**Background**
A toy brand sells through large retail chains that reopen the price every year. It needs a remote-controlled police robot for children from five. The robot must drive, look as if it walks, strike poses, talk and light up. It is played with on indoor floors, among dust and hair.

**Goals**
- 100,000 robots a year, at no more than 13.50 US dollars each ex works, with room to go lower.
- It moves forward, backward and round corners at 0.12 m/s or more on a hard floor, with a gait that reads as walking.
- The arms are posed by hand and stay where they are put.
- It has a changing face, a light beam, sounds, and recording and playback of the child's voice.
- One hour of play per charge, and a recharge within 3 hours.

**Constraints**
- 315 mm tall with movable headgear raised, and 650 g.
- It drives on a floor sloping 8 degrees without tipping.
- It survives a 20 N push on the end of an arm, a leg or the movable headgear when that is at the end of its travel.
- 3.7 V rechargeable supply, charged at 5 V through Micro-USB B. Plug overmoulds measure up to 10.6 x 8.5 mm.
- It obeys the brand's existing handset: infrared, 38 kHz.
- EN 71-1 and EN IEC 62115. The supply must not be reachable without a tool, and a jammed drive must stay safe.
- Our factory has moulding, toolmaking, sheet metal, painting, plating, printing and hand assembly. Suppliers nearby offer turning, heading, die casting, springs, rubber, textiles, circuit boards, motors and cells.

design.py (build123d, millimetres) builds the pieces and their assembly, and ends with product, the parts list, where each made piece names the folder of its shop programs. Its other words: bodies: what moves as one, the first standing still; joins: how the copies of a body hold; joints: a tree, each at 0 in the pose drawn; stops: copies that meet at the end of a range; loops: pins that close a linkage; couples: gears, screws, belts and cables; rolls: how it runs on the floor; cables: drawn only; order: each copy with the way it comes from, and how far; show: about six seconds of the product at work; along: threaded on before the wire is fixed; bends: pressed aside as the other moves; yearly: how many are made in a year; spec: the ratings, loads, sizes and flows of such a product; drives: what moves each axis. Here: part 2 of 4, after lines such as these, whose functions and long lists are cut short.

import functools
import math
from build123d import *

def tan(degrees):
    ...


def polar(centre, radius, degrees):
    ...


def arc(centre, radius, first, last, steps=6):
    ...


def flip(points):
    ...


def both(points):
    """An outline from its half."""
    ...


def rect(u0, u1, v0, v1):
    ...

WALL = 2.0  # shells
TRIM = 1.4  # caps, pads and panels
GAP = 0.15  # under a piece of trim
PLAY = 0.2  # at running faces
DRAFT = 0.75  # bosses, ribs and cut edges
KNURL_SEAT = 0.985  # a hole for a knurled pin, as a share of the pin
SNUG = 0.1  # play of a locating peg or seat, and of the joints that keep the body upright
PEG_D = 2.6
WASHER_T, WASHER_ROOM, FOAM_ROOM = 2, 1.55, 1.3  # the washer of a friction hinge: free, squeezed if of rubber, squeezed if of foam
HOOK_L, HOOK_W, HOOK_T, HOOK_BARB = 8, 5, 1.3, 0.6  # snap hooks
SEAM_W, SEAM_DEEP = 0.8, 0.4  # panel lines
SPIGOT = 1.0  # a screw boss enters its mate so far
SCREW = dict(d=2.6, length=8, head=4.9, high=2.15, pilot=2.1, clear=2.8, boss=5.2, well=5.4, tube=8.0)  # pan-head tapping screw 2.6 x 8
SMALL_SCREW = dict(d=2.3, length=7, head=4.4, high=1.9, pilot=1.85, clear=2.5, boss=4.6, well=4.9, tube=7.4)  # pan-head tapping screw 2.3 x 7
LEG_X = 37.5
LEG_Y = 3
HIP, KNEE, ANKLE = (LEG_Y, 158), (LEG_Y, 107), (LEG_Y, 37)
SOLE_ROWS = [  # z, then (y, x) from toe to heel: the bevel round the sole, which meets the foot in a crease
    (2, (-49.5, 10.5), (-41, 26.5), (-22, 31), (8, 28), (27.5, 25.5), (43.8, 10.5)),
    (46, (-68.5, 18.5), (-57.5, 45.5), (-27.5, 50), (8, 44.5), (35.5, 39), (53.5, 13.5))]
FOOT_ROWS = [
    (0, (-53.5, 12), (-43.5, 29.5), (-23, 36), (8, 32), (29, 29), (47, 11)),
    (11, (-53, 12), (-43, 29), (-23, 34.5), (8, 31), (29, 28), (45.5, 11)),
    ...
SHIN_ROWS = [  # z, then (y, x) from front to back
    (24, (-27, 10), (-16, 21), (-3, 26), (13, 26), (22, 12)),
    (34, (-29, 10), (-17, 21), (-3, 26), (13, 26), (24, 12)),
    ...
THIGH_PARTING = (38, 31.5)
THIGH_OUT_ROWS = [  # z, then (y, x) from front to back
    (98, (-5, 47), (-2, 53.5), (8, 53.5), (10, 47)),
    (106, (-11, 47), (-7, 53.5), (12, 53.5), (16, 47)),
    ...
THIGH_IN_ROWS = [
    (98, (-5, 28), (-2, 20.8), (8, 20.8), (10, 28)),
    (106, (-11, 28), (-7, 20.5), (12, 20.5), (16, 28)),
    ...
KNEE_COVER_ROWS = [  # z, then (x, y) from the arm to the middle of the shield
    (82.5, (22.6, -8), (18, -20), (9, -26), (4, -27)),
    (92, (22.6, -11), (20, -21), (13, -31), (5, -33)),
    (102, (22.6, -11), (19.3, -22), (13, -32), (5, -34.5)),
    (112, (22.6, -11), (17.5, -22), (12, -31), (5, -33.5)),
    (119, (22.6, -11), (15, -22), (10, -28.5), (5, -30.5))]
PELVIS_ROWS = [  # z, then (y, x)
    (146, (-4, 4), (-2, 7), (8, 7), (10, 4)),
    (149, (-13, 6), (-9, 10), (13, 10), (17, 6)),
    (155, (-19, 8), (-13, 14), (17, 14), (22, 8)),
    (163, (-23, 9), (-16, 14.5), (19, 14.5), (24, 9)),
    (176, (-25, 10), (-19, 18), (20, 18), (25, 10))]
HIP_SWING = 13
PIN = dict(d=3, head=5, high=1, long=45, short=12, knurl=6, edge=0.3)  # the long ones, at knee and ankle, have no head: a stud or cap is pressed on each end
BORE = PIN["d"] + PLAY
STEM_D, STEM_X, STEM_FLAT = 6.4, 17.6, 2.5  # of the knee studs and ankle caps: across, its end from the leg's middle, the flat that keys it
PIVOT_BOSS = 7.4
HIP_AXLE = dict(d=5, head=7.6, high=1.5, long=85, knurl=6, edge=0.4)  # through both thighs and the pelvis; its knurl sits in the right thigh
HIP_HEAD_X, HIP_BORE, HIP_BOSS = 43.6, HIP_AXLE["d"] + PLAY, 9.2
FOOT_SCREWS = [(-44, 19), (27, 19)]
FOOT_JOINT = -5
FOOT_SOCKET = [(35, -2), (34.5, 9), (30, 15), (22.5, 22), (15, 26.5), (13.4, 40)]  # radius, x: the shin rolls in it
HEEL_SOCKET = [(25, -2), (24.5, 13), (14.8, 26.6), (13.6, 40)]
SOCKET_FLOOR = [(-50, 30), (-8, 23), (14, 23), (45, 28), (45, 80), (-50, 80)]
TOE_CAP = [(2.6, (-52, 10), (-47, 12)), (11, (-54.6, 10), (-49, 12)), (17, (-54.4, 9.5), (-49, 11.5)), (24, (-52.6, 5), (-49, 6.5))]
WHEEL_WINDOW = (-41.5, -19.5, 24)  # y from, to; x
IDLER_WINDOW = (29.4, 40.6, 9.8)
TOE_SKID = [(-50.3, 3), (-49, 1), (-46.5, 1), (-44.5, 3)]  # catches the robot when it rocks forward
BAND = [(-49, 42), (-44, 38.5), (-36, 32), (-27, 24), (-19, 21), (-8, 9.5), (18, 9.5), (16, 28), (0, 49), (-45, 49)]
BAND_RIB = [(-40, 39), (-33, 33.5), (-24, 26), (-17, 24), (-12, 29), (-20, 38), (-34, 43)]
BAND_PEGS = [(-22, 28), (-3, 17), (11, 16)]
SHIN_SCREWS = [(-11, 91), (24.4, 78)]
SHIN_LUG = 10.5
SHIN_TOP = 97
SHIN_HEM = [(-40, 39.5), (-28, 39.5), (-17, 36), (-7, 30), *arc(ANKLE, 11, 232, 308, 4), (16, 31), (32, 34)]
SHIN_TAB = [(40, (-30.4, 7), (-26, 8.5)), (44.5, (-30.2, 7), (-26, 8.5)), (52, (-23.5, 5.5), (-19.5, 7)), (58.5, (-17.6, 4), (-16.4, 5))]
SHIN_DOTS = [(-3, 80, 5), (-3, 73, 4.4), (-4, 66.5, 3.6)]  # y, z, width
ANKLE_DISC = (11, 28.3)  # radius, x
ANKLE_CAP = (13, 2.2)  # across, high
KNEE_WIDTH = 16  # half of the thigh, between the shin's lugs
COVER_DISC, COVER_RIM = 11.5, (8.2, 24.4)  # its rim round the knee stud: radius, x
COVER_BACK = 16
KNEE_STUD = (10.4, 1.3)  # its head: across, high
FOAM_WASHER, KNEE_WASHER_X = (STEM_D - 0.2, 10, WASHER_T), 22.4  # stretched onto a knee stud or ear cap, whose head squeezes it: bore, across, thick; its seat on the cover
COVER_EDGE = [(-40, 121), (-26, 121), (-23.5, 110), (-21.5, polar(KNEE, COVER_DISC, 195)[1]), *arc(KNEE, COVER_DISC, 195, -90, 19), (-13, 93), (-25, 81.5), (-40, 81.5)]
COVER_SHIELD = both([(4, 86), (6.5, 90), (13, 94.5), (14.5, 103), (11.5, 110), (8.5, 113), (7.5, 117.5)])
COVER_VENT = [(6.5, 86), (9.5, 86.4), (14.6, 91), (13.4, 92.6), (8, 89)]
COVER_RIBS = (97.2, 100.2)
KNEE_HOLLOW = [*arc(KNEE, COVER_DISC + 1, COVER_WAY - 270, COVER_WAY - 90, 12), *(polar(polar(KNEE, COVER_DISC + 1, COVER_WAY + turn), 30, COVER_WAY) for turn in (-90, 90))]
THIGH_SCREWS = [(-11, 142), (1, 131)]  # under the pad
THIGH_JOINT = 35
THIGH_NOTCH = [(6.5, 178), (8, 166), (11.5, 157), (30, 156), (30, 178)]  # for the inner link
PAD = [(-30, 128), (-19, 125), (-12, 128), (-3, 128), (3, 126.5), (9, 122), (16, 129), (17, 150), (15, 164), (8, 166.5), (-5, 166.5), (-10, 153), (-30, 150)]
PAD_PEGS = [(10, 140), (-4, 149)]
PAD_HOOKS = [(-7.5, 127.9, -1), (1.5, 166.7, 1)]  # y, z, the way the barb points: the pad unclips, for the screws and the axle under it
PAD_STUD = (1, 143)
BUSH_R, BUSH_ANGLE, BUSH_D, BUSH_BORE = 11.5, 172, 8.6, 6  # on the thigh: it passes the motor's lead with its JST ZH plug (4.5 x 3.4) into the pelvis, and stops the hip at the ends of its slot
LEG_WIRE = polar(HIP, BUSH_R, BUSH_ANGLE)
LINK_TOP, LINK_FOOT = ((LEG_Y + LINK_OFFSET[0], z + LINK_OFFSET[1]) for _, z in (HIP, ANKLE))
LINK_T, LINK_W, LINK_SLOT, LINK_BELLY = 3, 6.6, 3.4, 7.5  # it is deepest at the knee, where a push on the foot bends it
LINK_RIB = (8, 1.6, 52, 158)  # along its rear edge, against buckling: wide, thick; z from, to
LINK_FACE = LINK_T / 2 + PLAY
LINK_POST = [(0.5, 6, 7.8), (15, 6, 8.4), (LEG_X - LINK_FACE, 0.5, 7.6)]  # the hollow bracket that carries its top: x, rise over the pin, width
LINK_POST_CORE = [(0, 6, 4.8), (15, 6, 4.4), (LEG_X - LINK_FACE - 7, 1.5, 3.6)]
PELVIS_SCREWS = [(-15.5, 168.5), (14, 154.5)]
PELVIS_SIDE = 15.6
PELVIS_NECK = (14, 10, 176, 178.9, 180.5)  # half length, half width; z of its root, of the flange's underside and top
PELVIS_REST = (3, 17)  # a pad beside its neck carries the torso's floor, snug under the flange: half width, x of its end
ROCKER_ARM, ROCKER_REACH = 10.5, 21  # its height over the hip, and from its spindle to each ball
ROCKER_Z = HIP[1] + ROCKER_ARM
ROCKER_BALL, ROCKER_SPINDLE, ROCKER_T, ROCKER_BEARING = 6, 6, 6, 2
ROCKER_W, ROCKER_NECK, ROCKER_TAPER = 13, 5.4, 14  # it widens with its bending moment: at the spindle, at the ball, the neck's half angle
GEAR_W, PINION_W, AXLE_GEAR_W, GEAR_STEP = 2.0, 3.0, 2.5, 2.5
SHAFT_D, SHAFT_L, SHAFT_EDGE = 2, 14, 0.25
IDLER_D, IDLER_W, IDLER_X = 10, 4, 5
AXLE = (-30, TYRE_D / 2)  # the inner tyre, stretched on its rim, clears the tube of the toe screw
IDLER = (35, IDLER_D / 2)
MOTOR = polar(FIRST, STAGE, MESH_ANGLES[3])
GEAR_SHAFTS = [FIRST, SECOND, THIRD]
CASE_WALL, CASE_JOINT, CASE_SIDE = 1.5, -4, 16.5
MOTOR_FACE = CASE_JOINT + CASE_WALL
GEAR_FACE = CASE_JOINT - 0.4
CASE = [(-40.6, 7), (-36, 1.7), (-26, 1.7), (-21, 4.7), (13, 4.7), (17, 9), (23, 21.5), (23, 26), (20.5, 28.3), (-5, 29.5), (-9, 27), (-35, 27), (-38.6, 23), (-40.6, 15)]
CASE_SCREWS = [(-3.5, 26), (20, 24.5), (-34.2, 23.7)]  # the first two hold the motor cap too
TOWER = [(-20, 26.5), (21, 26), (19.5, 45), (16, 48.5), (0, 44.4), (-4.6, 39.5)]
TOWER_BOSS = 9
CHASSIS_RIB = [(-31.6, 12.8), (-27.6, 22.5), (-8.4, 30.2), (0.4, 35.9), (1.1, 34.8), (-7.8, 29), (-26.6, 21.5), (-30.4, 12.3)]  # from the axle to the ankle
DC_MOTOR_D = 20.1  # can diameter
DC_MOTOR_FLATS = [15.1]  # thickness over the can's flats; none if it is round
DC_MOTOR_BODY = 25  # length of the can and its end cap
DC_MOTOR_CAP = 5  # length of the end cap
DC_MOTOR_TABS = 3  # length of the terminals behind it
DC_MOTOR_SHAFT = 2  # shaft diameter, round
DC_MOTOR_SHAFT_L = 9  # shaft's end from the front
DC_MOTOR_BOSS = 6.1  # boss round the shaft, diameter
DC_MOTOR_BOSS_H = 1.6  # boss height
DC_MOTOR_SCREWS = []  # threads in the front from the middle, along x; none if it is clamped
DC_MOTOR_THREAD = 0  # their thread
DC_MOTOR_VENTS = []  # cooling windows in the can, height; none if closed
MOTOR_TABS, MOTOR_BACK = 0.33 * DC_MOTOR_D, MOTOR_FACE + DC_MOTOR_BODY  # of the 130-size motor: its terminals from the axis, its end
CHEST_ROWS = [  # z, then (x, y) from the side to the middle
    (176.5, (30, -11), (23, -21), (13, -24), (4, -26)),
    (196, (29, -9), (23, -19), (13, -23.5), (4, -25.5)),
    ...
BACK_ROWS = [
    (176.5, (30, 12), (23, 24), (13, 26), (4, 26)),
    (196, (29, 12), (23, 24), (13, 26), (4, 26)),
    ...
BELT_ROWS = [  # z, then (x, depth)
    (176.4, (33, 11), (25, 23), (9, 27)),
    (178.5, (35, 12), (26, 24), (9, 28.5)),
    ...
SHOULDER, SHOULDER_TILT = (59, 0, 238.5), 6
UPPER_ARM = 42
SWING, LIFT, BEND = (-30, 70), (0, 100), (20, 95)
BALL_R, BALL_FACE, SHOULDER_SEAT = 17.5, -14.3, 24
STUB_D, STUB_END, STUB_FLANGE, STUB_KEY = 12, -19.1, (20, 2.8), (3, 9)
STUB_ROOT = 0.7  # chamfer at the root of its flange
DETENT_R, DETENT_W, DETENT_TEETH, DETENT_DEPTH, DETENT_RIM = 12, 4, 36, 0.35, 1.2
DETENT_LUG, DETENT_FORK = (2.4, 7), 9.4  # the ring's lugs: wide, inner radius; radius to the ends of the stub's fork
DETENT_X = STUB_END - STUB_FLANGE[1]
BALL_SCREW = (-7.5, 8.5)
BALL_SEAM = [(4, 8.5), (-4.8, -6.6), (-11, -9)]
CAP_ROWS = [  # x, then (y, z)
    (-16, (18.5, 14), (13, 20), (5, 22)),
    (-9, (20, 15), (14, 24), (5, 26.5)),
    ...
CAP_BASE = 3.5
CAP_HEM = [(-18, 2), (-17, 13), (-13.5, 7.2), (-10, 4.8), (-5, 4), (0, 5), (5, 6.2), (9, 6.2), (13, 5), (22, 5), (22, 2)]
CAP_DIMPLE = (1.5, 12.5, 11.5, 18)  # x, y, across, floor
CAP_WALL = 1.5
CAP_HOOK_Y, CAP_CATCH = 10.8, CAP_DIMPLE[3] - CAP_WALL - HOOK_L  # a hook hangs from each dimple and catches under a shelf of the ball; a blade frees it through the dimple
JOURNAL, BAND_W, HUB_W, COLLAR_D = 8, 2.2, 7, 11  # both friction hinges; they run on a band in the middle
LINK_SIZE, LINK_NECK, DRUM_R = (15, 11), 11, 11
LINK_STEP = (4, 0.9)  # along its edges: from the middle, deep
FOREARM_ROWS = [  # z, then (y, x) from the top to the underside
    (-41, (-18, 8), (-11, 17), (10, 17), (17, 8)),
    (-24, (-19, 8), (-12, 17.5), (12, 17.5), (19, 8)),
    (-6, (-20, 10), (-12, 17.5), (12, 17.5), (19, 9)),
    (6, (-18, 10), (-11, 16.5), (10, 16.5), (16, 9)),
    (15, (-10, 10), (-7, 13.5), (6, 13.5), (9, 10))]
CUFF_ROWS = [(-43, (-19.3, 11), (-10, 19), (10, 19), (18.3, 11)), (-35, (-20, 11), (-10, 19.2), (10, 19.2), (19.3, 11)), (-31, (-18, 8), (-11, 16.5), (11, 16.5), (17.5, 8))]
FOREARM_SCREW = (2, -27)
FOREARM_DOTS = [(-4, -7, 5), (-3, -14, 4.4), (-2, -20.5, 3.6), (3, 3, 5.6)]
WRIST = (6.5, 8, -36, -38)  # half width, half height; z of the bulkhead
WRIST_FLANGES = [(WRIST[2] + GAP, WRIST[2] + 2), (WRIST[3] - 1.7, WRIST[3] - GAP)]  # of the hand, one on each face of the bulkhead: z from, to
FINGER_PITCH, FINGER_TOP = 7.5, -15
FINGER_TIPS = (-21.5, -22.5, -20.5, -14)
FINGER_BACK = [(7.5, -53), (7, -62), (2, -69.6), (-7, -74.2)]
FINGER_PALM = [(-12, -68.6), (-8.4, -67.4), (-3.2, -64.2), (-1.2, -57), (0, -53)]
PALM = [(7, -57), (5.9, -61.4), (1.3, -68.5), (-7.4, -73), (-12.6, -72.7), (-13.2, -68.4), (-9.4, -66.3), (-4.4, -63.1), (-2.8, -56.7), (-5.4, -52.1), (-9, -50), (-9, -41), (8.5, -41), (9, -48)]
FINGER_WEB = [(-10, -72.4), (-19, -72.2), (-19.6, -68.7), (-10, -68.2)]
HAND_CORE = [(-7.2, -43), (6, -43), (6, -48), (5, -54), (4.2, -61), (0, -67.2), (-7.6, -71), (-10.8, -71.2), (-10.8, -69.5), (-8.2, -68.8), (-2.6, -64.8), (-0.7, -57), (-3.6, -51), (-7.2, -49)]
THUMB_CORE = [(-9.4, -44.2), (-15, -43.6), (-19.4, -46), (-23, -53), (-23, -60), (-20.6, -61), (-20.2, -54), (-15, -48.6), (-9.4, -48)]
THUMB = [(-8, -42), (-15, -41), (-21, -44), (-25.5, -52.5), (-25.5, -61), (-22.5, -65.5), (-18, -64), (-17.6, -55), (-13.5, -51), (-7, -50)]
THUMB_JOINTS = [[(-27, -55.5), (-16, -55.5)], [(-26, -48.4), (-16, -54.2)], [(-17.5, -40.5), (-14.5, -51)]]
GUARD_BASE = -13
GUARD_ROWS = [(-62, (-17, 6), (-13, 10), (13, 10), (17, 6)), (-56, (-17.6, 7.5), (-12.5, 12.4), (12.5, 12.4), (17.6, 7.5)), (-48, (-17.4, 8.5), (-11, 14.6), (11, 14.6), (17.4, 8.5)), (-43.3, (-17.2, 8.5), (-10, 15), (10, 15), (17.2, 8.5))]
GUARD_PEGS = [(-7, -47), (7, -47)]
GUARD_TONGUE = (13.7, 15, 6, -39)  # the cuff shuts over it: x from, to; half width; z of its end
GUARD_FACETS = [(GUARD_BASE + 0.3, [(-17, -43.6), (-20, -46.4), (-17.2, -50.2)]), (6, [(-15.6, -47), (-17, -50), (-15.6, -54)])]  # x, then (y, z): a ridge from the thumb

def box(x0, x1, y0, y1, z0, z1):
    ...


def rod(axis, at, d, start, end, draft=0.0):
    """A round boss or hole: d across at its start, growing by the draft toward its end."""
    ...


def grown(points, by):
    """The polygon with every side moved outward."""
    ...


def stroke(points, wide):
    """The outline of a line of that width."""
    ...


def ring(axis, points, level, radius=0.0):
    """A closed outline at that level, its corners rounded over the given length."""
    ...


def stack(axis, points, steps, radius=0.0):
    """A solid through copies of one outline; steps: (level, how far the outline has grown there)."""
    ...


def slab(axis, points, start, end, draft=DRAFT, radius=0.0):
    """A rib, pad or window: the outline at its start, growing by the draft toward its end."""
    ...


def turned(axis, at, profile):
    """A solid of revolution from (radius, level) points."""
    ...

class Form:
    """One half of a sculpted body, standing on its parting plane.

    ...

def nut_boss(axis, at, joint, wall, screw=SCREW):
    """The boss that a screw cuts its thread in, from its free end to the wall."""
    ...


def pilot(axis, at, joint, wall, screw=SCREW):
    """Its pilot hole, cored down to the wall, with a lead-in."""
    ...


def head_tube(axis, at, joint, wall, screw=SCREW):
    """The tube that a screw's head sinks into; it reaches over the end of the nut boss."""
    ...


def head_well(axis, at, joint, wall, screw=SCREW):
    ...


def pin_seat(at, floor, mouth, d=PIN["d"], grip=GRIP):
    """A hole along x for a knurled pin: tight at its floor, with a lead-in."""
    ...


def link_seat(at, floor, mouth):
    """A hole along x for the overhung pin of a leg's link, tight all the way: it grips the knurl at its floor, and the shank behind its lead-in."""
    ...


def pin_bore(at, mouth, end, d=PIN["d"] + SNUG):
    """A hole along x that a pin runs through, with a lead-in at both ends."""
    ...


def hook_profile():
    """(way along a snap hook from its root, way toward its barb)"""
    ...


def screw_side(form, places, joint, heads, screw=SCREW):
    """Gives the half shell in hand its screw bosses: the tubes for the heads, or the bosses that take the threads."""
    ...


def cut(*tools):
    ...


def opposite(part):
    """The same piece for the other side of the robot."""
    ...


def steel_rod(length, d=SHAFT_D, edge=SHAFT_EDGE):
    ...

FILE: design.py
@functools.cache
def make_gear_tub():
    floor = CASE_WALL - CASE_SIDE
    with BuildPart() as tub:
        add(slab("x", CASE, CASE_JOINT, -CASE_SIDE, -DRAFT))
        cut(slab("x", grown(CASE, -1.3), CASE_JOINT, floor, -DRAFT))
        add([rod("x", at, 4.2, GEAR_FACE - k * GEAR_STEP - GEAR_W - PINION_W - PLAY, floor - 0.5, DRAFT) for k, at in enumerate(GEAR_SHAFTS)])
        add([rod("x", at, 5, CASE_JOINT, floor - 0.5, DRAFT) for at in CASE_SCREWS])
        cut(*(pilot("x", at, CASE_JOINT, -CASE_SIDE - 0.5, SMALL_SCREW) for at in CASE_SCREWS))
        cut(*(rod("x", at, SHAFT_D * KNURL_SEAT, 0, -20) for at in GEAR_SHAFTS), rod("x", AXLE, SHAFT_D + 0.1, 0, -20))
    return tub.part


@functools.cache
def make_gear_plate():
    """The lid of the gear case, and the foot's chassis: it carries the motor, the idlers and the ankle."""
    eye = FOOT_JOINT + SPIGOT
    with BuildPart() as plate:
        add([slab("x", outline, CASE_JOINT, MOTOR_FACE, 0) for outline in (CASE, TOWER, [(-44, 15.5), (-38, 12), (-37, 24), (-44, 22.5)], [(13, 4.7), (IDLER[0] - 5, 4.7), (IDLER[0], 3), (IDLER[0] + 2, 6), (30, 20), (22, 26), (15, 15)])])
        add(slab("x", [(-5.5, 30.2), (20.3, 29.2), *TOWER[2:]], CASE_JOINT, -TOWER_BOSS + 0.5, -DRAFT) - slab("x", grown([(-5.5, 30.2), (20.3, 29.2), *TOWER[2:]], -1.5), CASE_JOINT, -TOWER_BOSS, DRAFT))
        add(slab("x", CHASSIS_RIB, 5, MOTOR_FACE))
        add([rod("x", at, 8, eye, -eye, -DRAFT) for at in FOOT_SCREWS])
        for at, d, first, last in ((ANKLE, PIVOT_BOSS, -TOWER_BOSS, TOWER_BOSS), (LINK_FOOT, 6.6, -10.5, -LINK_FACE), (AXLE, 5.6, -9, CASE_SIDE), (IDLER, 5.2, PLAY - IDLER_X, IDLER_X - PLAY)):
            add([rod("x", at, d, CASE_JOINT, end, -DRAFT) for end in (first, last)])
        add([rod("x", at, 4.2, GEAR_FACE - k * GEAR_STEP + PLAY, CASE_JOINT + 0.5, DRAFT) for k, at in enumerate(GEAR_SHAFTS)])
        for at, d, first, last in ((ANKLE, BORE, -TOWER_BOSS, TOWER_BOSS), (AXLE, SHAFT_D + 0.1, -9, CASE_SIDE), (IDLER, SHAFT_D + 0.1, -IDLER_X, IDLER_X)):
            cut(rod("x", at, d, last + 0.01, first - 0.01, DRAFT))
        cut(*(rod("x", at, SHAFT_D + 0.1, MOTOR_FACE, -12, DRAFT) for at in GEAR_SHAFTS), rod("x", MOTOR, DC_MOTOR_BOSS + 0.1, 0, -6), link_seat(LINK_FOOT, -10.5, -LINK_FACE))
        cut(*(rod("x", at, SMALL_SCREW["clear"], 0, -6) for at in CASE_SCREWS), *(rod("x", at, SCREW["boss"] + 0.2, eye - 0.1, 0.1 - eye, DRAFT) for at in FOOT_SCREWS))
    return plate.part


def motor_outline(grow, start, end, draft=0.0):
    y, z = MOTOR
    return rod("x", MOTOR, DC_MOTOR_D + 2 * grow, start, end, draft) & slab("x", rect(y - 15, y + 15, z - DC_MOTOR_FLATS[0] / 2 - grow, z + DC_MOTOR_FLATS[0] / 2 + grow), start, end, draft)


@functools.cache
def make_motor_cap():
    y, z = MOTOR
    back = MOTOR_BACK
    with BuildPart() as cap:
        add(motor_outline(1.35, back + 1.3, MOTOR_FACE, 0.55))
        add(slab("x", [(y - 8, z), (y + 9, z), *arc(CASE_SCREWS[1], 3.3, -30, 90, 3), *arc(CASE_SCREWS[0], 3.3, 90, 210, 3)], MOTOR_FACE, MOTOR_FACE + 1.2, 0))
        cut(motor_outline(0.05, back, MOTOR_FACE - 0.1, 0.55), rod("x", MOTOR, DC_MOTOR_BOSS + 0.1, back - 1, back + 2))
        cut(*(box(back - 1, back + 2, y + way * (MOTOR_TABS - 1.2), y + way * (MOTOR_TABS + 1.2), z - 2, z + 2) for way in (-1, 1)))  # for the terminals
        cut(*(rod("x", at, SMALL_SCREW["clear"], -6, 2) for at in CASE_SCREWS[:2]))
    return cap.part


def dc_motor_helper(width, top, length):
    with BuildSketch(Plane.XY.offset(top)) as outline:
        Circle(width / 2)
        for flats in DC_MOTOR_FLATS:
            Rectangle(width + 1, flats + width - DC_MOTOR_D, mode=Mode.INTERSECT)
    return extrude(outline.sketch, -length)


@functools.cache
def make_dc_motor_motor():
    top = Align.CENTER, Align.CENTER, Align.MAX
    with BuildPart() as motor:
        add(dc_motor_helper(DC_MOTOR_D, 0, DC_MOTOR_BODY - DC_MOTOR_CAP))
        fillet(motor.faces().sort_by(Axis.Z)[-1].edges(), 0.9)  # the can is drawn from sheet
        add(dc_motor_helper(DC_MOTOR_D - 1, DC_MOTOR_CAP - DC_MOTOR_BODY, DC_MOTOR_CAP))  # plastic end cap
        Cylinder(DC_MOTOR_BOSS / 2, DC_MOTOR_BOSS_H, align=(Align.CENTER, Align.CENTER, Align.MIN))
        Cylinder(DC_MOTOR_SHAFT / 2 + 0.02, 2 * DC_MOTOR_BOSS_H + 2, mode=Mode.SUBTRACT)
        with Locations((0, 0, -DC_MOTOR_BODY)):
            Cylinder(DC_MOTOR_BOSS / 2, DC_MOTOR_TABS / 2, align=top)  # rear bearing
        with Locations((-DC_MOTOR_D * 0.33, 0, -DC_MOTOR_BODY), (DC_MOTOR_D * 0.33, 0, -DC_MOTOR_BODY)):
            Box(0.4, DC_MOTOR_D * 0.1, DC_MOTOR_TABS, align=top)  # terminals
        for x in DC_MOTOR_SCREWS:
            with Locations((x, 0, 0)):
                Cylinder(DC_MOTOR_THREAD / 2, 6, mode=Mode.SUBTRACT)
        for high in DC_MOTOR_VENTS:
            with Locations((0, DC_MOTOR_D / 2, -high), (0, -DC_MOTOR_D / 2, -high)):
                Box(DC_MOTOR_D * 0.35, 4, high, mode=Mode.SUBTRACT)
    return motor.part


def make_dc_motor_shaft():
    with BuildPart() as shaft:
        with Locations((0, 0, -DC_MOTOR_BOSS_H - 0.9)):
            Cylinder(DC_MOTOR_SHAFT / 2, DC_MOTOR_SHAFT_L + DC_MOTOR_BOSS_H + 0.9, align=(Align.CENTER, Align.CENTER, Align.MIN))
        chamfer(shaft.edges().group_by(Axis.Z)[-1], 0.2)
    return shaft.part


# ================================================================ feet
FOOT, SOLE = Form(FOOT_ROWS, "zyx"), Form(SOLE_ROWS, "zyx", ruled=True)


def foot_socket():
    """The room that the shin sweeps as the ankle turns."""
    front, rear = (turned("x", ANKLE, [(0, -2), *profile, (0, 40)]) for profile in (FOOT_SOCKET, HEEL_SOCKET))
    return ((front & slab("x", rect(-50, LEG_Y, 0, 80), -2, 40, -DRAFT)) + rear) & slab("x", SOCKET_FLOOR, -2, 40, -DRAFT)


@functools.cache
def foot_shell():
    with BuildPart() as half:
        add([FOOT.solid() & SOLE.solid(), Form(TOE_CAP, "zyx", crease=0.8, ruled=True).solid(), slab("x", TOE_SKID, 0, 8, -DRAFT)])
        cut(FOOT.room() & SOLE.solid(-WALL, (WALL, WALL), 2.0))
        FOOT.stake_seats(BAND_PEGS)
        cut(foot_socket(), *(slab("x", rect(first, last, -2, 6), -1, wide, -DRAFT) for first, last, wide in (WHEEL_WINDOW, IDLER_WINDOW)))
    return half.part


@functools.cache
def make_left_outer_foot():
    with BuildPart() as half:
        add(foot_shell())
        add(FOOT.within(*(slab("x", rect(y - 0.6, y + 0.6, z - 4, z + 4), 0.1 - FOOT_JOINT - SPIGOT, 36) for y, z in FOOT_SCREWS)))  # the chassis bears on these ribs
        screw_side(FOOT, FOOT_SCREWS, FOOT_JOINT, heads=False)
    return half.part


@functools.cache
def make_right_inner_foot():
    with BuildPart() as half:
        add(foot_shell())
        screw_side(FOOT, FOOT_SCREWS, -FOOT_JOINT, heads=True)
    return half.part


def make_right_outer_foot():
    return opposite(make_left_outer_foot())


def make_left_inner_foot():
    return opposite(make_right_inner_foot())


@functools.cache
def make_instep_band_a(blank=False):
    with BuildPart() as band:
        add([FOOT.patch(BAND, 3 * GAP, GAP + TRIM, 0.05), FOOT.patch(BAND_RIB, 1, GAP + TRIM + 0.8, 14, 2)])
        cut(foot_socket())
        add(FOOT.stakes(BAND_PEGS, blank))
    return band.part


@functools.cache
def make_instep_band_b(blank=False):
    return opposite(make_instep_band_a(blank))


# ================================================================ shins and knees
SHIN = Form(SHIN_ROWS, "zyx", crease=2.2, shut=(False, False))


@functools.cache
def shin_shell():
    radius, side = ANKLE_DISC
    with BuildPart() as half:
        add([SHIN.solid(), Form(SHIN_TAB, "zyx", crease=0.8, ruled=True).solid(), turned("x", ANKLE, [(0, 20), (radius + 0.6, 20), (radius, side - 2), (radius - 2.5, side), (0, side)])])
        add([stack("x", rect(y - w / 2, y + w / 2, z - w / 2.4, z + w / 2.4), [(SHIN.top((y, z)) - 1.2, 0.3), (SHIN.top((y, z)) + 0.7, -0.3)], 1.6) for y, z, w in SHIN_DOTS])
        cut(SHIN.room())
        cut(slab("x", [(-40, 10), *SHIN_HEM, (32, 10)], -1, 32), slab("x", [(-30, 125), (-30, SHIN_TOP), (-9, SHIN_TOP), *arc(KNEE, SHIN_LUG, 190, -10, 10), (16, SHIN_TOP), (35, SHIN_TOP - 3), (35, 125)], -1, 32))
        add([rod("x", ANKLE, STEM_D + 2.6, TOWER_BOSS + PLAY, side - 2, DRAFT), rod("x", KNEE, 10, KNEE_WIDTH + PLAY, KNEE_WIDTH + 2.5), rod("x", KNEE, 10.6, KNEE_WIDTH + 2.5, 20.3)])
        cut(rod("x", ANKLE, STEM_D + SNUG, STEM_X - 0.3, 32, 0.55), rod("x", KNEE, STEM_D + SNUG, STEM_X, 22) - box(0, 30, KNEE[0] + STEM_FLAT + SNUG, 30, 90, 130))
        cut(pin_bore(ANKLE, STEM_X - 0.3, TOWER_BOSS + PLAY), pin_bore(KNEE, STEM_X, KNEE_WIDTH + PLAY))
    return half.part


@functools.cache
def make_shin_a():
    """The half that the screws go through; both legs take the same."""
    with BuildPart() as half:
        add(shin_shell())
        screw_side(SHIN, SHIN_SCREWS, 0, heads=True)
        cut(box(-2, 0, SHIN_SCREWS[1][0] + 1.8, 35, 65, 90))
    return half.part


@functools.cache
def make_shin_b():
    rear, level = SHIN_SCREWS[1]
    with BuildPart() as half:
        add(shin_shell())
        add(SHIN.within(slab("x", rect(rear, rear + 8, level - 2.3, level + 2.3), SPIGOT + 0.2, 30)))  # joins the rear boss to the wall
        screw_side(SHIN, SHIN_SCREWS, 0, heads=False)
    return opposite(half.part)


def pin_socket(end):
    """The bore of a stem: it grips the pin's knurled end, and is cored on to its head."""
    floor = PIN["long"] / 2 + 0.1
    return [pin_seat((0, 0), floor, STEM_X, grip=floor - STEM_X - 0.6), rod("x", (0, 0), PIN["d"] - 0.8, floor, end, -DRAFT)]


@functools.cache
def make_ankle_cap():
    (across, high), side, r = ANKLE_CAP, ANKLE_DISC[1], STEM_D / 2
    with BuildPart() as cap:
        with BuildSketch():
            with BuildLine():
                Polyline((side + 0.7, across / 2), (side, across / 2), (side, r + 0.05), (STEM_X + 0.4, r - 0.06), (STEM_X, r - 0.4), (STEM_X, 0), (side + high, 0))
                TangentArc((side + high, 0), (side + 0.7, across / 2), tangent=(0, 1))
            make_face()
        revolve(axis=Axis.X)
        cut(*pin_socket(side + 0.4))
    return cap.part


@functools.cache
def make_knee_stud():
    """The knee cover turns on it. Its end stops in the shin's lug, which sets the squeeze of the washer under its head."""
    (across, high), under, r = KNEE_STUD, KNEE_WASHER_X + FOAM_ROOM, STEM_D / 2
    with BuildPart() as stud:
        add(turned("x", (0, 0), [(0, STEM_X), (r - 0.4, STEM_X), (r - 0.06, STEM_X + 0.4), (r, under), (across / 2, under), (across / 2 - 0.05, under + high - 0.5), (across / 2 - 0.9, under + high), (0, under + high)]))
        cut(box(STEM_X, STEM_X + 2.9, STEM_FLAT, r + 1, -r, r), *pin_socket(under - 0.4))
    return stud.part


KNEE_COVER = Form(KNEE_COVER_ROWS, "zxy", (COVER_BACK, COVER_BACK), crease=2.5, mirrored=True, shut=(False, False), wall=2.2)


def cover_slides():
    """The holes for the knee studs, and the seats of their washers."""
    bore, seat = (STEM_D + PLAY) / 2, KNEE_STUD[0] / 2 + 0.2
    return [turned("x", KNEE, [(0, way * 20.7), (bore, way * 20.7), (bore, way * KNEE_WASHER_X), (seat, way * KNEE_WASHER_X), (seat + 0.1, way * COVER_RIM[1]), (seat + 0.1, way * 40), (0, way * 40)]) for way in (1, -1)]


@functools.cache
def make_knee_cover():
    proud = KNEE_COVER.solid(0.7, (0.2, 0.2))
    with BuildPart() as cover:
        add([KNEE_COVER.solid(), proud & slab("y", COVER_SHIELD, -20, -40, -2, 1)])
        add([proud & slab("y", rect(way * 17.5, way * 27, z - 0.9, z + 0.9), COVER_BACK - 0.5, -30, -0.55) for z in COVER_RIBS for way in (1, -1)])
        add([rod("x", KNEE, 2 * COVER_RIM[0], way * COVER_RIM[1], way * (KNEE_WASHER_X - 0.4), 20) for way in (1, -1)])
        cut(KNEE_COVER.room())
        add(slab("x", COVER_EDGE, -30, 30, 0), mode=Mode.INTERSECT)
        cut(*(slab("y", vent, -18, -40, DRAFT, 1) - KNEE_COVER.solid(-0.7) for vent in (COVER_VENT, flip(COVER_VENT))), *cover_slides())
    return cover.part


# ================================================================ thighs and pelvis
THIGH_OUT = Form(THIGH_OUT_ROWS, "zyx", THIGH_PARTING, crease=1.8, shut=(False, True))
THIGH_IN = Form(THIGH_IN_ROWS, "zyx", THIGH_PARTING, crease=1.8, shut=(False, True))


def thigh_half(form, hip_boss):
    """Gives the half in hand its knee, the hip's boss, and room for the inner link."""
    way = form.side
    add(form.within(rod("x", KNEE, PIVOT_BOSS, LEG_X + way * LINK_FACE, LEG_X + way * 30, DRAFT), rod("x", HIP, hip_boss, form.mid(HIP[1]) + way * 0.2, LEG_X + way * 30, DRAFT)))
    cut(slab("x", THIGH_NOTCH, LEG_X - way * 8, LEG_X + way * 30, -DRAFT), slab("x", [(LEG_Y - 6, 90), (28, 90), (28, 123), (12, 123), (LEG_Y - 6, 100)], LEG_X - way * 2, LEG_X + way * (LINK_FACE + 0.6), -2) - rod("x", KNEE, PIVOT_BOSS + 2, 0, 60))
    cut(slab("x", rect(LINK_TOP[0] - 2, 28, 90, 128), LEG_X - way * 3, LEG_X + way * (LINK_RIB[0] / 2 + 0.6), -2))
    cut(pin_bore(KNEE, LEG_X + way * KNEE_WIDTH, LEG_X + way * LINK_FACE, BORE), rod("x", KNEE, BORE + 0.8, LEG_X + way * KNEE_WIDTH, LEG_X + way * 25))


def pad_hook(y, z, way):
    """A springy hook on the pad's edge. A blade pushed in beside it lifts its barb off the ledge."""
    root = THIGH_OUT.top((y, z)) + 2 * GAP
    return slab("y", [(root - along, z + way * out) for along, out in hook_profile()], y - HOOK_W, y + HOOK_W, 0) & slab("x", rect(y - HOOK_W / 2, y + HOOK_W / 2, z - 4, z + 4), root + 2, root - HOOK_L - 3, -DRAFT)


@functools.cache
def outer_thigh_shell():
    with BuildPart() as half:
        add(THIGH_OUT.solid())
        cut(THIGH_OUT.room())
        thigh_half(THIGH_OUT, HIP_BOSS + 1.4)
        screw_side(THIGH_OUT, THIGH_SCREWS, THIGH_JOINT, heads=True)
        for y, z, way in PAD_HOOKS:  # a window for the hook, and a ledge for its barb
            catch, wide = THIGH_OUT.top((y, z)) + 2 * GAP - HOOK_L, HOOK_W / 2 + PLAY
            add(THIGH_OUT.within(slab("x", rect(y - wide - 1, y + wide + 1, z, z + way * 1.7), catch, 60)))
            cut(slab("x", rect(y - wide, y + wide, z - way * (HOOK_T + HOOK_BARB + PLAY), z + way * PLAY), catch - 1, 60, 0.55))
        cut(*THIGH_OUT.peg_holes(PAD_PEGS))
    return half.part


def make_left_outer_thigh():
    with BuildPart() as half:
        add(outer_thigh_shell())
        cut(rod("x", HIP, HIP_BORE, HIP_HEAD_X + 0.1, 25, DRAFT), rod("x", HIP, HIP_AXLE["head"] + 0.5, HIP_HEAD_X - PLAY, 55, DRAFT))
    return half.part

@functools.cache
def make_left_inner_thigh():
    face, (y, z), socket = LEG_X - KNEE_WIDTH, LEG_WIRE, (ROCKER_BALL + SNUG) / 2
    with BuildPart() as half:
        add(THIGH_IN.solid())
        cut(THIGH_IN.room() - slab("x", grown(KNEE_HOLLOW, WALL), face + WALL, 0, 8))
        thigh_half(THIGH_IN, HIP_BOSS)
        screw_side(THIGH_IN, THIGH_SCREWS, THIGH_JOINT, heads=False)
        add([rod("x", LEG_WIRE, BUSH_D + 0.1, 17.6, end, -0.55) for end in (10.8, 25)])
        add(THIGH_IN.within(slab("x", [(y, z - 1), (HIP[0], HIP[1] - 1), (HIP[0], HIP[1] + 1), (y, z + 1)], 24.5, 10), rod("x", (LEG_Y, ROCKER_Z), 2 * socket + 3.8, ROCKER_REACH + 3, 10, DRAFT)))
        cut(rod("x", HIP, HIP_BORE, PELVIS_SIDE - 1, LEG_X, DRAFT), rod("x", LEG_WIRE, BUSH_BORE, 10, 26, DRAFT), slab("x", KNEE_HOLLOW, face, 0, 8))  # the hollow takes the shin's lug and the knee cover
        with BuildSketch(Plane.YZ.offset(ROCKER_REACH + 3.5)):  # for the rocker's ball
            with Locations((LEG_Y, ROCKER_Z)):
                SlotOverall(2 * socket + 0.8, 2 * socket - 0.08, rotation=90)
        extrude(amount=-10, taper=-DRAFT, mode=Mode.SUBTRACT)
        cut(rod("x", (LEG_Y, ROCKER_Z), 2 * socket - 0.4, ROCKER_REACH, 16, ROCKER_TAPER + 9))  # flared for its neck
    return half.part


def make_right_outer_thigh():
    floor = HIP_AXLE["long"] - HIP_HEAD_X + 0.4
    with BuildPart() as half:
        add(outer_thigh_shell())
        cut(pin_seat(HIP, floor, 30, HIP_AXLE["d"], HIP_AXLE["knurl"]))
    return opposite(half.part)


def make_right_inner_thigh():
    return opposite(make_left_inner_thigh())


@functools.cache
def make_left_thigh_pad():
    top = THIGH_OUT.top(PAD_STUD)
    with BuildPart() as pad:
        add(THIGH_OUT.solid(2.2) & slab("x", PAD, LEG_X + 1, 70, -DRAFT, 2.5))
        add(turned("x", PAD_STUD, [(0, top - 4), (8, top - 4), (7.6, top + 2.6), (5.5, top + 3.8), (5, top + 2.8), (0, top + 2.8)]))
        cut(THIGH_OUT.solid(2 * GAP, None, 1.0))
        add([*THIGH_OUT.pegs(PAD_PEGS, 3), *(pad_hook(*hook) for hook in PAD_HOOKS)])
    return pad.part


def make_right_thigh_pad():
    return opposite(make_left_thigh_pad())


@functools.cache
def make_leg_link():
    y, nose, (wide, thick, low, high) = LINK_TOP[0], LINK_SLOT + 4.6, LINK_RIB
    rear = y + LINK_W / 2
    with BuildPart() as link:
        with BuildSketch(Plane.YZ):
            SlotCenterPoint((y, (LINK_TOP[1] + LINK_FOOT[1]) / 2), LINK_TOP, LINK_W)
            Polygon(LINK_FOOT, LINK_TOP, (y - 3, LINK_TOP[1] - 3), (y - LINK_BELLY, KNEE[1] + nose + 3), (LEG_Y - 2, KNEE[1] + nose), (LEG_Y - 4.5, KNEE[1] + nose - 3),
                    (LEG_Y - 4.5, KNEE[1] - nose + 3), (LEG_Y - 2, KNEE[1] - nose), (y - LINK_BELLY, KNEE[1] - nose - 3), (y - 3, LINK_FOOT[1] + 3), align=None)
            with Locations(LINK_TOP, LINK_FOOT):
                Circle((PIN["d"] + SNUG) / 2, mode=Mode.SUBTRACT)
            with Locations(KNEE):
                SlotCenterToCenter(2 * LINK_SLOT, BORE, rotation=90, mode=Mode.SUBTRACT)  # the knee pin slides here
        extrude(amount=LINK_T / 2, both=True)
        for way in (1, -1):
            for x, lean, ramp in ((LINK_T / 2, 0, 0), (wide / 2, 0.05, 8)):
                with BuildSketch(Plane.YZ.offset(way * x)):
                    Polygon(*rect(rear - thick + lean, rear - lean, low + ramp, high - ramp), align=None)
            loft()
    return link.part


def headed_pin(size, length):
    """Knurled at its tip; its head bears on z = 0."""
    with BuildPart() as pin:
        Cylinder(size["head"] / 2, size["high"], align=(Align.CENTER, Align.CENTER, Align.MIN))
        Cylinder(size["d"] / 2, length, align=(Align.CENTER, Align.CENTER, Align.MAX))
        chamfer(pin.edges().group_by(Axis.Z)[0] + pin.edges().group_by(Axis.Z)[-1], size["edge"])
    return pin.part


def make_hip_axle():
    return headed_pin(HIP_AXLE, HIP_AXLE["long"])


def make_leg_pin():
    return steel_rod(PIN["long"], PIN["d"], 2 * PIN["edge"])


def make_link_pin():
    return headed_pin(PIN, PIN["short"])


PELVIS = Form(PELVIS_ROWS, "zyx", crease=1.5)


def link_post(sections, mode=Mode.ADD):
    y, z = LINK_TOP
    sketches = []
    for x, rise, wide in sections:
        with BuildSketch(Plane.YZ.offset(x), mode=Mode.PRIVATE) as section:
            SlotCenterPoint((y + rise / 12, z + rise / 2), LINK_TOP, wide)
        sketches.append(section.sketch)
    loft(sketches, ruled=True, mode=mode)


@functools.cache
def pelvis_shell():
    long, wide, root, under, top = PELVIS_NECK
    (pad, reach), floor = PELVIS_REST, BELT_ROWS[0][0]
    stub, room, window = LINK_POST[-1][0], ROCKER_T / 2 + 0.3, ROCKER_W / 2 - 0.1
    swing = HIP_SWING - math.degrees(0.28 / BUSH_R)  # less the slot's play
    with BuildPart() as half:
        add([PELVIS.solid(), slab("x", rect(-long, long, root - 1.5, top - 0.3), 0, wide, -DRAFT), slab("x", rect(-long - 2, long + 2, under, top), 0, wide + 2, -0.55)])
        add(slab("x", rect(-pad, pad, root - 1, floor + SNUG / 2), 0, reach, -0.55))
        cut(PELVIS.room(), slab("x", rect(2 - long, long - 2, root - 4, top + 2), -1, wide - 2, -DRAFT))
        add([rod("x", HIP, HIP_BOSS - 1.4, 1.5, PELVIS_SIDE - 2, 0.55), rod("x", HIP, HIP_BOSS + 0.6, PELVIS_SIDE, PELVIS_SIDE - 2.5)])
        link_post(LINK_POST)
        add(PELVIS.within(*(slab("x", rect(LEG_Y - 7, LEG_Y + 6.5, ROCKER_Z + way * (room + 0.15), ROCKER_Z + way * (room + deep)), 0, 20, 0.55) for way, deep in ((1, ROCKER_BEARING + 1), (-1, ROCKER_BEARING)))))  # the rocker's bearings
        cut(rod("z", (0, LEG_Y), ROCKER_SPINDLE + SNUG, ROCKER_Z - room - ROCKER_BEARING - 0.4, ROCKER_Z + room + 4), slab("x", rect(LEG_Y - window, LEG_Y + window, ROCKER_Z - room + 0.05, ROCKER_Z + room - 0.05), 11, 20, 0, 0.8))
        cut(rod("x", HIP, HIP_BORE, PELVIS_SIDE + 0.1, 0, 0.55), link_seat(LINK_TOP, stub - 7, stub))
        link_post(LINK_POST_CORE, Mode.SUBTRACT)
        with BuildSketch(Plane.YZ.offset(9.5)):  # the thigh's bush runs here
            SlotArc(Edge.make_three_point_arc(*(polar(HIP, BUSH_R, BUSH_ANGLE + way * swing) for way in (1, 0, -1))), BUSH_D + 0.6)
        extrude(amount=10, mode=Mode.SUBTRACT)
    return half.part


def make_left_pelvis():
    with BuildPart() as half:
        add(pelvis_shell())
        screw_side(PELVIS, PELVIS_SCREWS, 0, heads=True, screw=SMALL_SCREW)
    return half.part


def make_right_pelvis():
    with BuildPart() as half:
        add(pelvis_shell())
        screw_side(PELVIS, PELVIS_SCREWS, 0, heads=False, screw=SMALL_SCREW)
    return opposite(half.part)


def make_rocker():
    """Turns about z; a ball at each end sits in one thigh, so that the legs swing oppositely."""
    root = PELVIS_SIDE - 2
    neck = ROCKER_NECK / 2 + (ROCKER_REACH - root) * tan(ROCKER_TAPER)
    blade = both([(3, -ROCKER_W / 2), (root, -neck - 0.1), (root, neck + 0.1), (3, ROCKER_W / 2)])
    rim = [(1, ROCKER_W / 2 - 2.2), (3, ROCKER_W / 2 - 2.2), (root - 2.2, 2.2), (root + 1, 1.5), (ROCKER_REACH + 1, 0.7)]
    pocket = [*((x, -y) for x, y in rim), *rim[::-1]]
    with BuildPart() as rocker:
        add([rod("x", (0, 0), ROCKER_NECK, way * ROCKER_REACH, way * (root - 0.2), ROCKER_TAPER) & box(-30, 30, -9, 9, -ROCKER_T / 2, ROCKER_T / 2) for way in (1, -1)])
        for way in (1, -1):
            add([slab("z", blade, 0, way * ROCKER_T / 2, -DRAFT), rod("z", (0, 0), ROCKER_SPINDLE + 0.06, 0, way * (ROCKER_T / 2 + 0.3 + ROCKER_BEARING), -0.55)])
        with Locations((ROCKER_REACH, 0, 0), (-ROCKER_REACH, 0, 0)):
            Sphere(ROCKER_BALL / 2, -70, 70, rotation=(0, 90, 0))
        for way in (1, -1):
            spindle = rod("z", (0, 0), ROCKER_SPINDLE + 0.2, 0, way * ROCKER_T, -0.55)
            cut(*(slab("z", outline, way * 0.9, way * ROCKER_T, DRAFT, 1) - spindle for outline in (pocket, flip(pocket))), rod("z", (0, 0), 2.8, 0, way * ROCKER_T, DRAFT))
    return rocker.part


# ================================================================ arms
def friction_pivot(axis, heads, way, wall, trimmed):
    """Gives the half in hand its side of a friction hinge at the origin: a screw through the journal closes the halves, and squeezes a rubber washer against the link's hub."""
    joint, face = way * (SPIGOT - HUB_W / 2) * (1 if heads else -1), way * (HUB_W / 2 + (WASHER_ROOM if heads else 0))
    r, collar = JOURNAL / 2, rod(axis, (0, 0), COLLAR_D, face, wall + way * 4, DRAFT)
    if heads:
        add([*trimmed(collar), turned(axis, (0, 0), [(0, face), (r + 0.05, face), (r, way * BAND_W / 2), (r, -way * BAND_W / 2), (r - 0.1, -way * HUB_W / 2), (0, -way * HUB_W / 2)])])
        cut(head_well(axis, (0, 0), joint, wall))
    else:
        add(trimmed(collar - rod(axis, (0, 0), COLLAR_D - 2.4, face, wall + way * 5, -DRAFT), nut_boss(axis, (0, 0), joint, wall)))
        cut(pilot(axis, (0, 0), joint, wall))


def half_disc(d, start, end, way, reach=0.0):
    """Half of a disc about x, for a piece that is drawn along y: both its faces have draft."""
    return rod("x", (0, 0), d, start - 1, end + 1) & slab("y", rect(start, end, -d, d), -way * reach, way * d, -0.6)


def ball_body(radius, face):
    with BuildPart() as ball:
        with BuildSketch():
            with BuildLine():
                Polyline((radius, 0), (face, 0), (face, radius - 2), (face + 2.5, radius - 0.3), (0, radius))
                TangentArc((0, radius), (radius, 0), tangent=(1, 0))
            make_face()
        revolve(axis=Axis.X)
    return ball.part


@functools.cache
def shoulder_half(way):
    """way: -1 the front half, 1 the rear one, which the screws go through."""
    flange_d, flange_t = STUB_FLANGE
    key_w, key_r = STUB_KEY
    edge, cheek = LINK_NECK / 2 + 0.02, (DETENT_LUG[0] + PLAY) / 2
    side = lambda lift, off: [(r * math.sin(math.radians(lift)) + off * math.cos(math.radians(lift)), off * math.sin(math.radians(lift)) - r * math.cos(math.radians(lift))) for r in (8, 30)]
    limit = ball_body(BALL_R - 1, BALL_FACE + 1)
    trimmed = lambda *features: [feature & limit for feature in features]
    wall = way * math.sqrt(BALL_R ** 2 - BALL_SCREW[1] ** 2)
    with BuildPart() as half:
        add([ball_body(BALL_R, BALL_FACE - 0.2) & half_disc(40, BALL_FACE, 20, way), half_disc(STUB_D, STUB_END - 0.5, BALL_FACE + 0.5, way), half_disc(flange_d, DETENT_X, STUB_END, way)])
        add(rod("x", (0, 0), STUB_D - 0.2, STUB_END + STUB_ROOT + 0.1, STUB_END - 0.2, 45) & box(-30, 0, 0, way * 20, -20, 20))
        add(slab("y", rect(DETENT_X + 0.5, DETENT_X - DETENT_W - 0.2, -DETENT_FORK, DETENT_FORK), way * cheek, way * (cheek + 1.6), -0.6))  # one cheek of the fork that turns the detent ring
        cut(slab("y", rect(DETENT_X + 0.1, DETENT_X - 2 * DETENT_W, -flange_d, flange_d), way * cheek, -way, DRAFT))
        add(box(BALL_FACE + 0.5, STUB_END - 0.5, 0, way * key_w / 2, -key_r, -4))  # stops the swing
        cut(ball_body(BALL_R - 1.8, BALL_FACE + 1.6) & half_disc(40, BALL_FACE + 1.8, 20, way, 1), half_disc(STUB_D - 4, STUB_END, BALL_FACE + 2.5, way, 1))
        x, wide = CAP_DIMPLE[0], HOOK_W / 2 + SNUG
        add(slab("y", rect(x - wide - 1, x + wide + 1, CAP_CATCH, CAP_CATCH + 1.6), way * (CAP_HOOK_Y + PLAY), way * 20) & limit)  # shelf and window for the cap's hook
        cut(slab("y", rect(x - wide, x + wide, CAP_CATCH + 1.5, 20), way * (CAP_HOOK_Y - 3.5), way * 20, 0.55))
        cut(slab("y", [*side(LIFT[0], -edge), (30, -30), *side(LIFT[1], edge)[::-1]], way * (LINK_SIZE[1] / 2 + 0.3), -way, DRAFT))  # the link swings out through this slot
        friction_pivot("y", way > 0, way, way * BALL_R, trimmed)
        add(trimmed((head_tube if way > 0 else nut_boss)("y", BALL_SCREW, 0, wall, SMALL_SCREW)))
        cut((head_well if way > 0 else pilot)("y", BALL_SCREW, 0, wall, SMALL_SCREW))
        cut(slab("y", stroke(BALL_SEAM, SEAM_W), 0, way * 20, DRAFT) - ball_body(BALL_R - SEAM_DEEP, BALL_FACE))  # panel line
    return half.part


def make_left_front_shoulder():
    return shoulder_half(-1)


def make_left_rear_shoulder():
    return shoulder_half(1)


def make_right_front_shoulder():
    return opposite(shoulder_half(-1))


def make_right_rear_shoulder():
    return opposite(shoulder_half(1))


@functools.cache
def make_shoulder_cap():
    form = Form(CAP_ROWS, "xyz", (CAP_BASE, CAP_BASE), mirrored=True, wall=CAP_WALL)
    x, y, across, floor = CAP_DIMPLE
    root, wide = floor - CAP_WALL, HOOK_W / 2
    with BuildPart() as cap:
        add(form.solid())
        add(form.solid(0.9) & slab("z", rect(8.5, 24, -8.5, 8.5), 8, 40, -2, 2))  # ridge over the slot
        cut(form.room() - [*(rod("z", (x, way * y), across + 2.8, root, 40, 3) for way in (1, -1)), slab("z", rect(-20, 9, -0.5, 0.5), 12, 40), slab("z", rect(-10, -9, -22, 22), 2, 40)])  # the ribs cradle the ball
        cut(*(rod("z", (x, way * y), across, floor, 40, 4) for way in (1, -1)))
        add([slab("z", rect(x - wide - 0.5, x + wide + 0.5, way * (y - 7), way * (CAP_HOOK_Y - 0.3)), floor - 0.5, floor + 2.6, -8) for way in (1, -1)])
        cut(slab("y", CAP_HEM, -25, 25, 0), rod("x", (0, 0), 25, -20, BALL_FACE + 1), slab("z", rect(10, 25, -LINK_SIZE[1] / 2 - 0.4, LINK_SIZE[1] / 2 + 0.4), 11.5, 0, 3), ball_body(BALL_R + GAP, BALL_FACE - GAP))
        for way in (1, -1):
            cut(slab("z", rect(x - wide - 0.1, x + wide + 0.1, way * CAP_HOOK_Y, way * (CAP_HOOK_Y + 1.7)), root - 1, floor + 1, 0))
            add(slab("x", [(way * (CAP_HOOK_Y + out), root - along) for along, out in hook_profile()], x - HOOK_W, x + HOOK_W, 0) & slab("z", rect(x - wide, x + wide, -20, 20), root + 2, CAP_CATCH - 3, -DRAFT))
    return cap.part


@functools.cache
def make_detent_ring():
    """A thin toothed ring between two ribs of the torso. Its lugs slide in the stub's fork, so that it is free to spring oval as it clicks."""
    wide, inner = DETENT_LUG
    with BuildPart() as wheel:
        with BuildSketch(Plane.YZ):
            Polygon(*(polar((0, 0), DETENT_R - DETENT_DEPTH * (k % 2 == 0), 180 * k / DETENT_TEETH) for k in range(2 * DETENT_TEETH)), align=None)
            Circle(DETENT_R - DETENT_DEPTH - DETENT_RIM, mode=Mode.SUBTRACT)
            Rectangle(wide, 2 * (DETENT_R - DETENT_DEPTH - DETENT_RIM / 2))
            Rectangle(2 * wide, 2 * inner, mode=Mode.SUBTRACT)
        extrude(amount=DETENT_W / 2, both=True)
    return wheel.part


def link_eye(way):
    """Half of an eye's profile, with its lead-in."""
    r = (JOURNAL + PLAY) / 2
    return [(0, 0), (r, 0), (r, way * BAND_W / 2), (r + 0.2, way * HUB_W / 2)]


def arm_link_slides():
    """The shoulder's eye, with the flats on both sides of it."""
    return [turned("y", (0, 0), [*link_eye(way), (7.7, way * HUB_W / 2), (8.2, way * 30), (0, way * 30)]) for way in (1, -1)]


@functools.cache
def make_arm_link():
    wide, thick = LINK_SIZE
    elbow = (0, -UPPER_ARM)
    with BuildPart() as link:
        for way in (1, -1):
            add([slab("x", rect(-thick / 2, thick / 2, -UPPER_ARM, -5), 0, way * wide / 2, -DRAFT), turned("x", elbow, [(0, 0), (DRUM_R, 0), (DRUM_R - 0.1, way * (wide / 2 - 0.8)), (DRUM_R - 0.8, way * wide / 2), (0, way * wide / 2)])])
            cut(*(slab("x", rect(side * (thick / 2 - LINK_STEP[1]), side * thick, DRUM_R - UPPER_ARM, -BALL_R + 4), way * LINK_STEP[0], way * 9) for side in (1, -1)))
            cut(slab("y", [(way * LINK_NECK / 2, 0), (way * LINK_NECK / 2, -BALL_R - 0.5), (way * wide / 2, -BALL_R - 4), (way * 10, -BALL_R - 4), (way * 10, 0)], -8, 8, 0))
            cut(*(slab("x", rect(y - 1.1, y + 1.1, DRUM_R - UPPER_ARM + 0.5, -10.8), way * 1.2, way * 9, DRAFT) for y in (-2, 2)))
            cut(rod("x", elbow, 2 * DRUM_R - 3.6, way * 1.2, way * 9, DRAFT) - rod("x", elbow, COLLAR_D + 1.2, 0, way * HUB_W / 2, -DRAFT))
        add(rod("y", (0, 0), 14.4, -HUB_W / 2, HUB_W / 2))
        for way in (1, -1):
            cut(turned("x", elbow, [*link_eye(way), (0, way * HUB_W / 2)]), slab("x", rect(-1.9, 1.9, -9.4, -6), way * 1.2, way * 9, DRAFT))
        cut(*arm_link_slides())
    return link.part


FOREARM = Form(FOREARM_ROWS, "zyx", crease=5, shut=(False, True), wall=1.8)
CUFF = Form(CUFF_ROWS, "zyx", ruled=True, shut=(False, False), wall=1.8)


@functools.cache
def forearm_half(inner):
    """Drawn on the +x side; the inner half takes the screws' heads."""
    wide, high, back, front = WRIST
    edge = LINK_SIZE[1] / 2 + 0.02
    side = lambda bend, off: [(-r * math.sin(math.radians(bend)) - off * math.cos(math.radians(bend)), r * math.cos(math.radians(bend)) - off * math.sin(math.radians(bend))) for r in (7, 32)]
    wall = FOREARM.top((0, 0))
    with BuildPart() as half:
        add([FOREARM.solid(), CUFF.solid()])
        if inner:
            add(turned("x", (0, 0), [(0, 10), (12.5, 10), (12, wall), (10.5, wall + 1.2), (6.5, wall + 1.2), (6, wall + 0.4), (0, wall + 0.4)]))
        else:
            add([stack("x", rect(y - w / 2.4, y + w / 2.4, z - w / 2, z + w / 2), [(FOREARM.top((y, z)) - 1.2, 0.3), (FOREARM.top((y, z)) + 0.6, -0.3)], 1.6) for y, z, w in FOREARM_DOTS])
        cut(FOREARM.solid(-FOREARM.wall, (-3.0, FOREARM.wall), 1.0))
        if inner:  # the cuff is cut back over the thumb
            cut(slab("y", [(-1, -43.3), (20, -39.5), (20, -46), (-1, -46)], -25, 25, 0))
        add(FOREARM.within(slab("x", rect(-22, 22, front, back), 0, 20, 0.55)))  # bulkhead
        cut(slab("x", rect(-high - 0.1, high + 0.1, front - 1, back + 1), wide + 0.1, -1, DRAFT))
        cut(slab("x", [*side(BEND[0], -edge), (-30, 25), *side(BEND[1], edge)[::-1]], LINK_SIZE[0] / 2 + 0.3, -1, DRAFT))  # the link swings in this notch
        friction_pivot("x", inner, 1, wall, FOREARM.within)
        screw_side(FOREARM, [FOREARM_SCREW], 0, heads=inner)
    return half.part


def make_left_outer_forearm():
    return forearm_half(False)


def make_left_inner_forearm():
    return opposite(forearm_half(True))


def make_right_outer_forearm():
    return opposite(forearm_half(False))


def make_right_inner_forearm():
    return forearm_half(True)


def hand_slides(side=1):
    """They form the backs of the fingers, their tips, and the holes for the guard's pegs."""
    backs = [(12, -52), (6, -52), (5, -61.6), (0.8, -68), (-7.4, -71.9), (-10, -71.9), (-10, -95), (12, -95)]
    tips = [(-10, -80), (-10, -72), (-11.8, -72), (-11.8, -68.9), (-10, -68.2), (-10, -66.1), (-45, -66.1), (-45, -80)]
    fingers = lambda outline: [slab("y", [(side * x, z) for x, z in outline], FINGER_TOP + 3, FINGER_TOP + 4 * FINGER_PITCH - 3, 0)]
    inward, outward = ("-X", "+X")[::side]
    return [("-Z", fingers(backs)), (inward, fingers(tips)), (outward, [rod("x", at, PEG_D + SNUG, side * 7.2, side * 30) for at in GUARD_PEGS])]


@functools.cache
def make_left_hand():
    wide, high, back, front = WRIST
    top, bottom = FINGER_TOP, FINGER_TOP + 4 * FINGER_PITCH
    (x0, z0), (x1, z1) = FINGER_BACK[1:3]
    with BuildPart() as hand:
        add(stack("y", PALM, [(top + 0.4, -1.6), (top + 2.6, 0), (bottom - 1, -0.3)], 1.5))
        add(slab("y", FINGER_WEB, top + 2, bottom - FINGER_PITCH - 0.5, -DRAFT))
        for k, tip in enumerate(FINGER_TIPS):
            y = top + k * FINGER_PITCH
            outline = [*FINGER_BACK, (tip + 1.2, FINGER_BACK[-1][1] + 0.4), (tip, FINGER_PALM[0][1] - 0.4), *FINGER_PALM]
            add(stack("y", outline, [(y + 0.1, -1.5), (y + 1.6, 0), (y + FINGER_PITCH - 1.6, -0.06), (y + FINGER_PITCH - 0.1, -1.5)], 2.5))
            ribs = [(x0 + (x1 - x0) * at, z0 + (z1 - z0) * at) for at in (0.1, 0.5, 0.9)]  # of the glove
            add([slab("z", rect(x - 1.7, x + 0.5, y + 2, y + FINGER_PITCH - 2), z + 2.8, z - 0.9, -1) for x, z in ribs])
        add(stack("y", THUMB, [(top - 0.8, -2), (top + 1.6, 0), (top + 6, -0.1), (top + 8.5, -1.2)], 3))
        cut(*(slab("y", stroke(joint, SEAM_W), top + 0.1, top - 2, 5) for joint in THUMB_JOINTS))
        add([slab("y", rect(-wide - 2, wide + 1.5, -42, -40.8), 0.5 - high, top + 2.6, -DRAFT), slab("y", rect(-wide, wide, -42, back + 1), -high, high, -DRAFT),
             *(slab("y", rect(-wide - 2, wide + 2, *levels), -high - 2, high + 2, -0.55) for levels in WRIST_FLANGES)])
        cut(slab("y", HAND_CORE, top + 2.7, bottom + 1, 0.55), slab("y", THUMB_CORE, top + 2, top + 10, 1), slab("y", rect(2 - wide, wide - 2, -44, back), 2 - high, bottom + 1, DRAFT))  # cored from below
        cut(*hand_slides()[2][1])
    return hand.part


def make_right_hand():
    return opposite(make_left_hand())


@functools.cache
def make_left_hand_guard():
    form = Form(GUARD_ROWS, "zyx", (GUARD_BASE, GUARD_BASE), crease=3, shut=(False, False), wall=1.4)
    inside, outside, wide, end = GUARD_TONGUE
    with BuildPart() as guard:
        add(form.solid())
        add([rod("x", (y, -54), 3.6, form.top((y, -54)) - 1.2, form.top((y, -54)) + 1.3, -14) for y in (-9, -3, 3, 9)])  # knuckle studs
        add(Solid.make_loft([ring("x", corners, x) for x, corners in GUARD_FACETS], ruled=True))
        cut(form.room())
        add(slab("x", rect(-wide, wide, GUARD_ROWS[-1][0] - 1.2, end), inside, outside, -DRAFT))
        cut(slab("y", [(-15, -49), (-6, -57), (-1, -58), (4, -64), (-15, -64)], -25, 0, 0), slab("x", rect(0, 25, -66, -40), 4, -15, DRAFT))
        add([rod("x", at, d, form.top(at) - 0.8, tip, -draft) for at in GUARD_PEGS for d, tip, draft in ((PEG_D, 7.3, 0), (4.4, 9.2, DRAFT))])
    return guard.part


def make_right_hand_guard():
    return opposite(make_left_hand_guard())


# ================================================================ torso
CHEST = Form(CHEST_ROWS, "zxy", mirrored=True)
BACK = Form(BACK_ROWS, "zxy", mirrored=True)
SHOULDER_PLACE = Pos(*SHOULDER) * Rot(0, -SHOULDER_TILT, 0)


def pair(solid):
    return [solid, solid.mirror(Plane.YZ)]


def raised(form, outline, by, radius=0.0):
    """The body under a panel that stands proud of the skin."""
    base = form.parting[0]
    return form.solid(by, (-0.3, -0.3)) & slab(form.pull, outline, base, base + 50 * form.side, -DRAFT, radius)
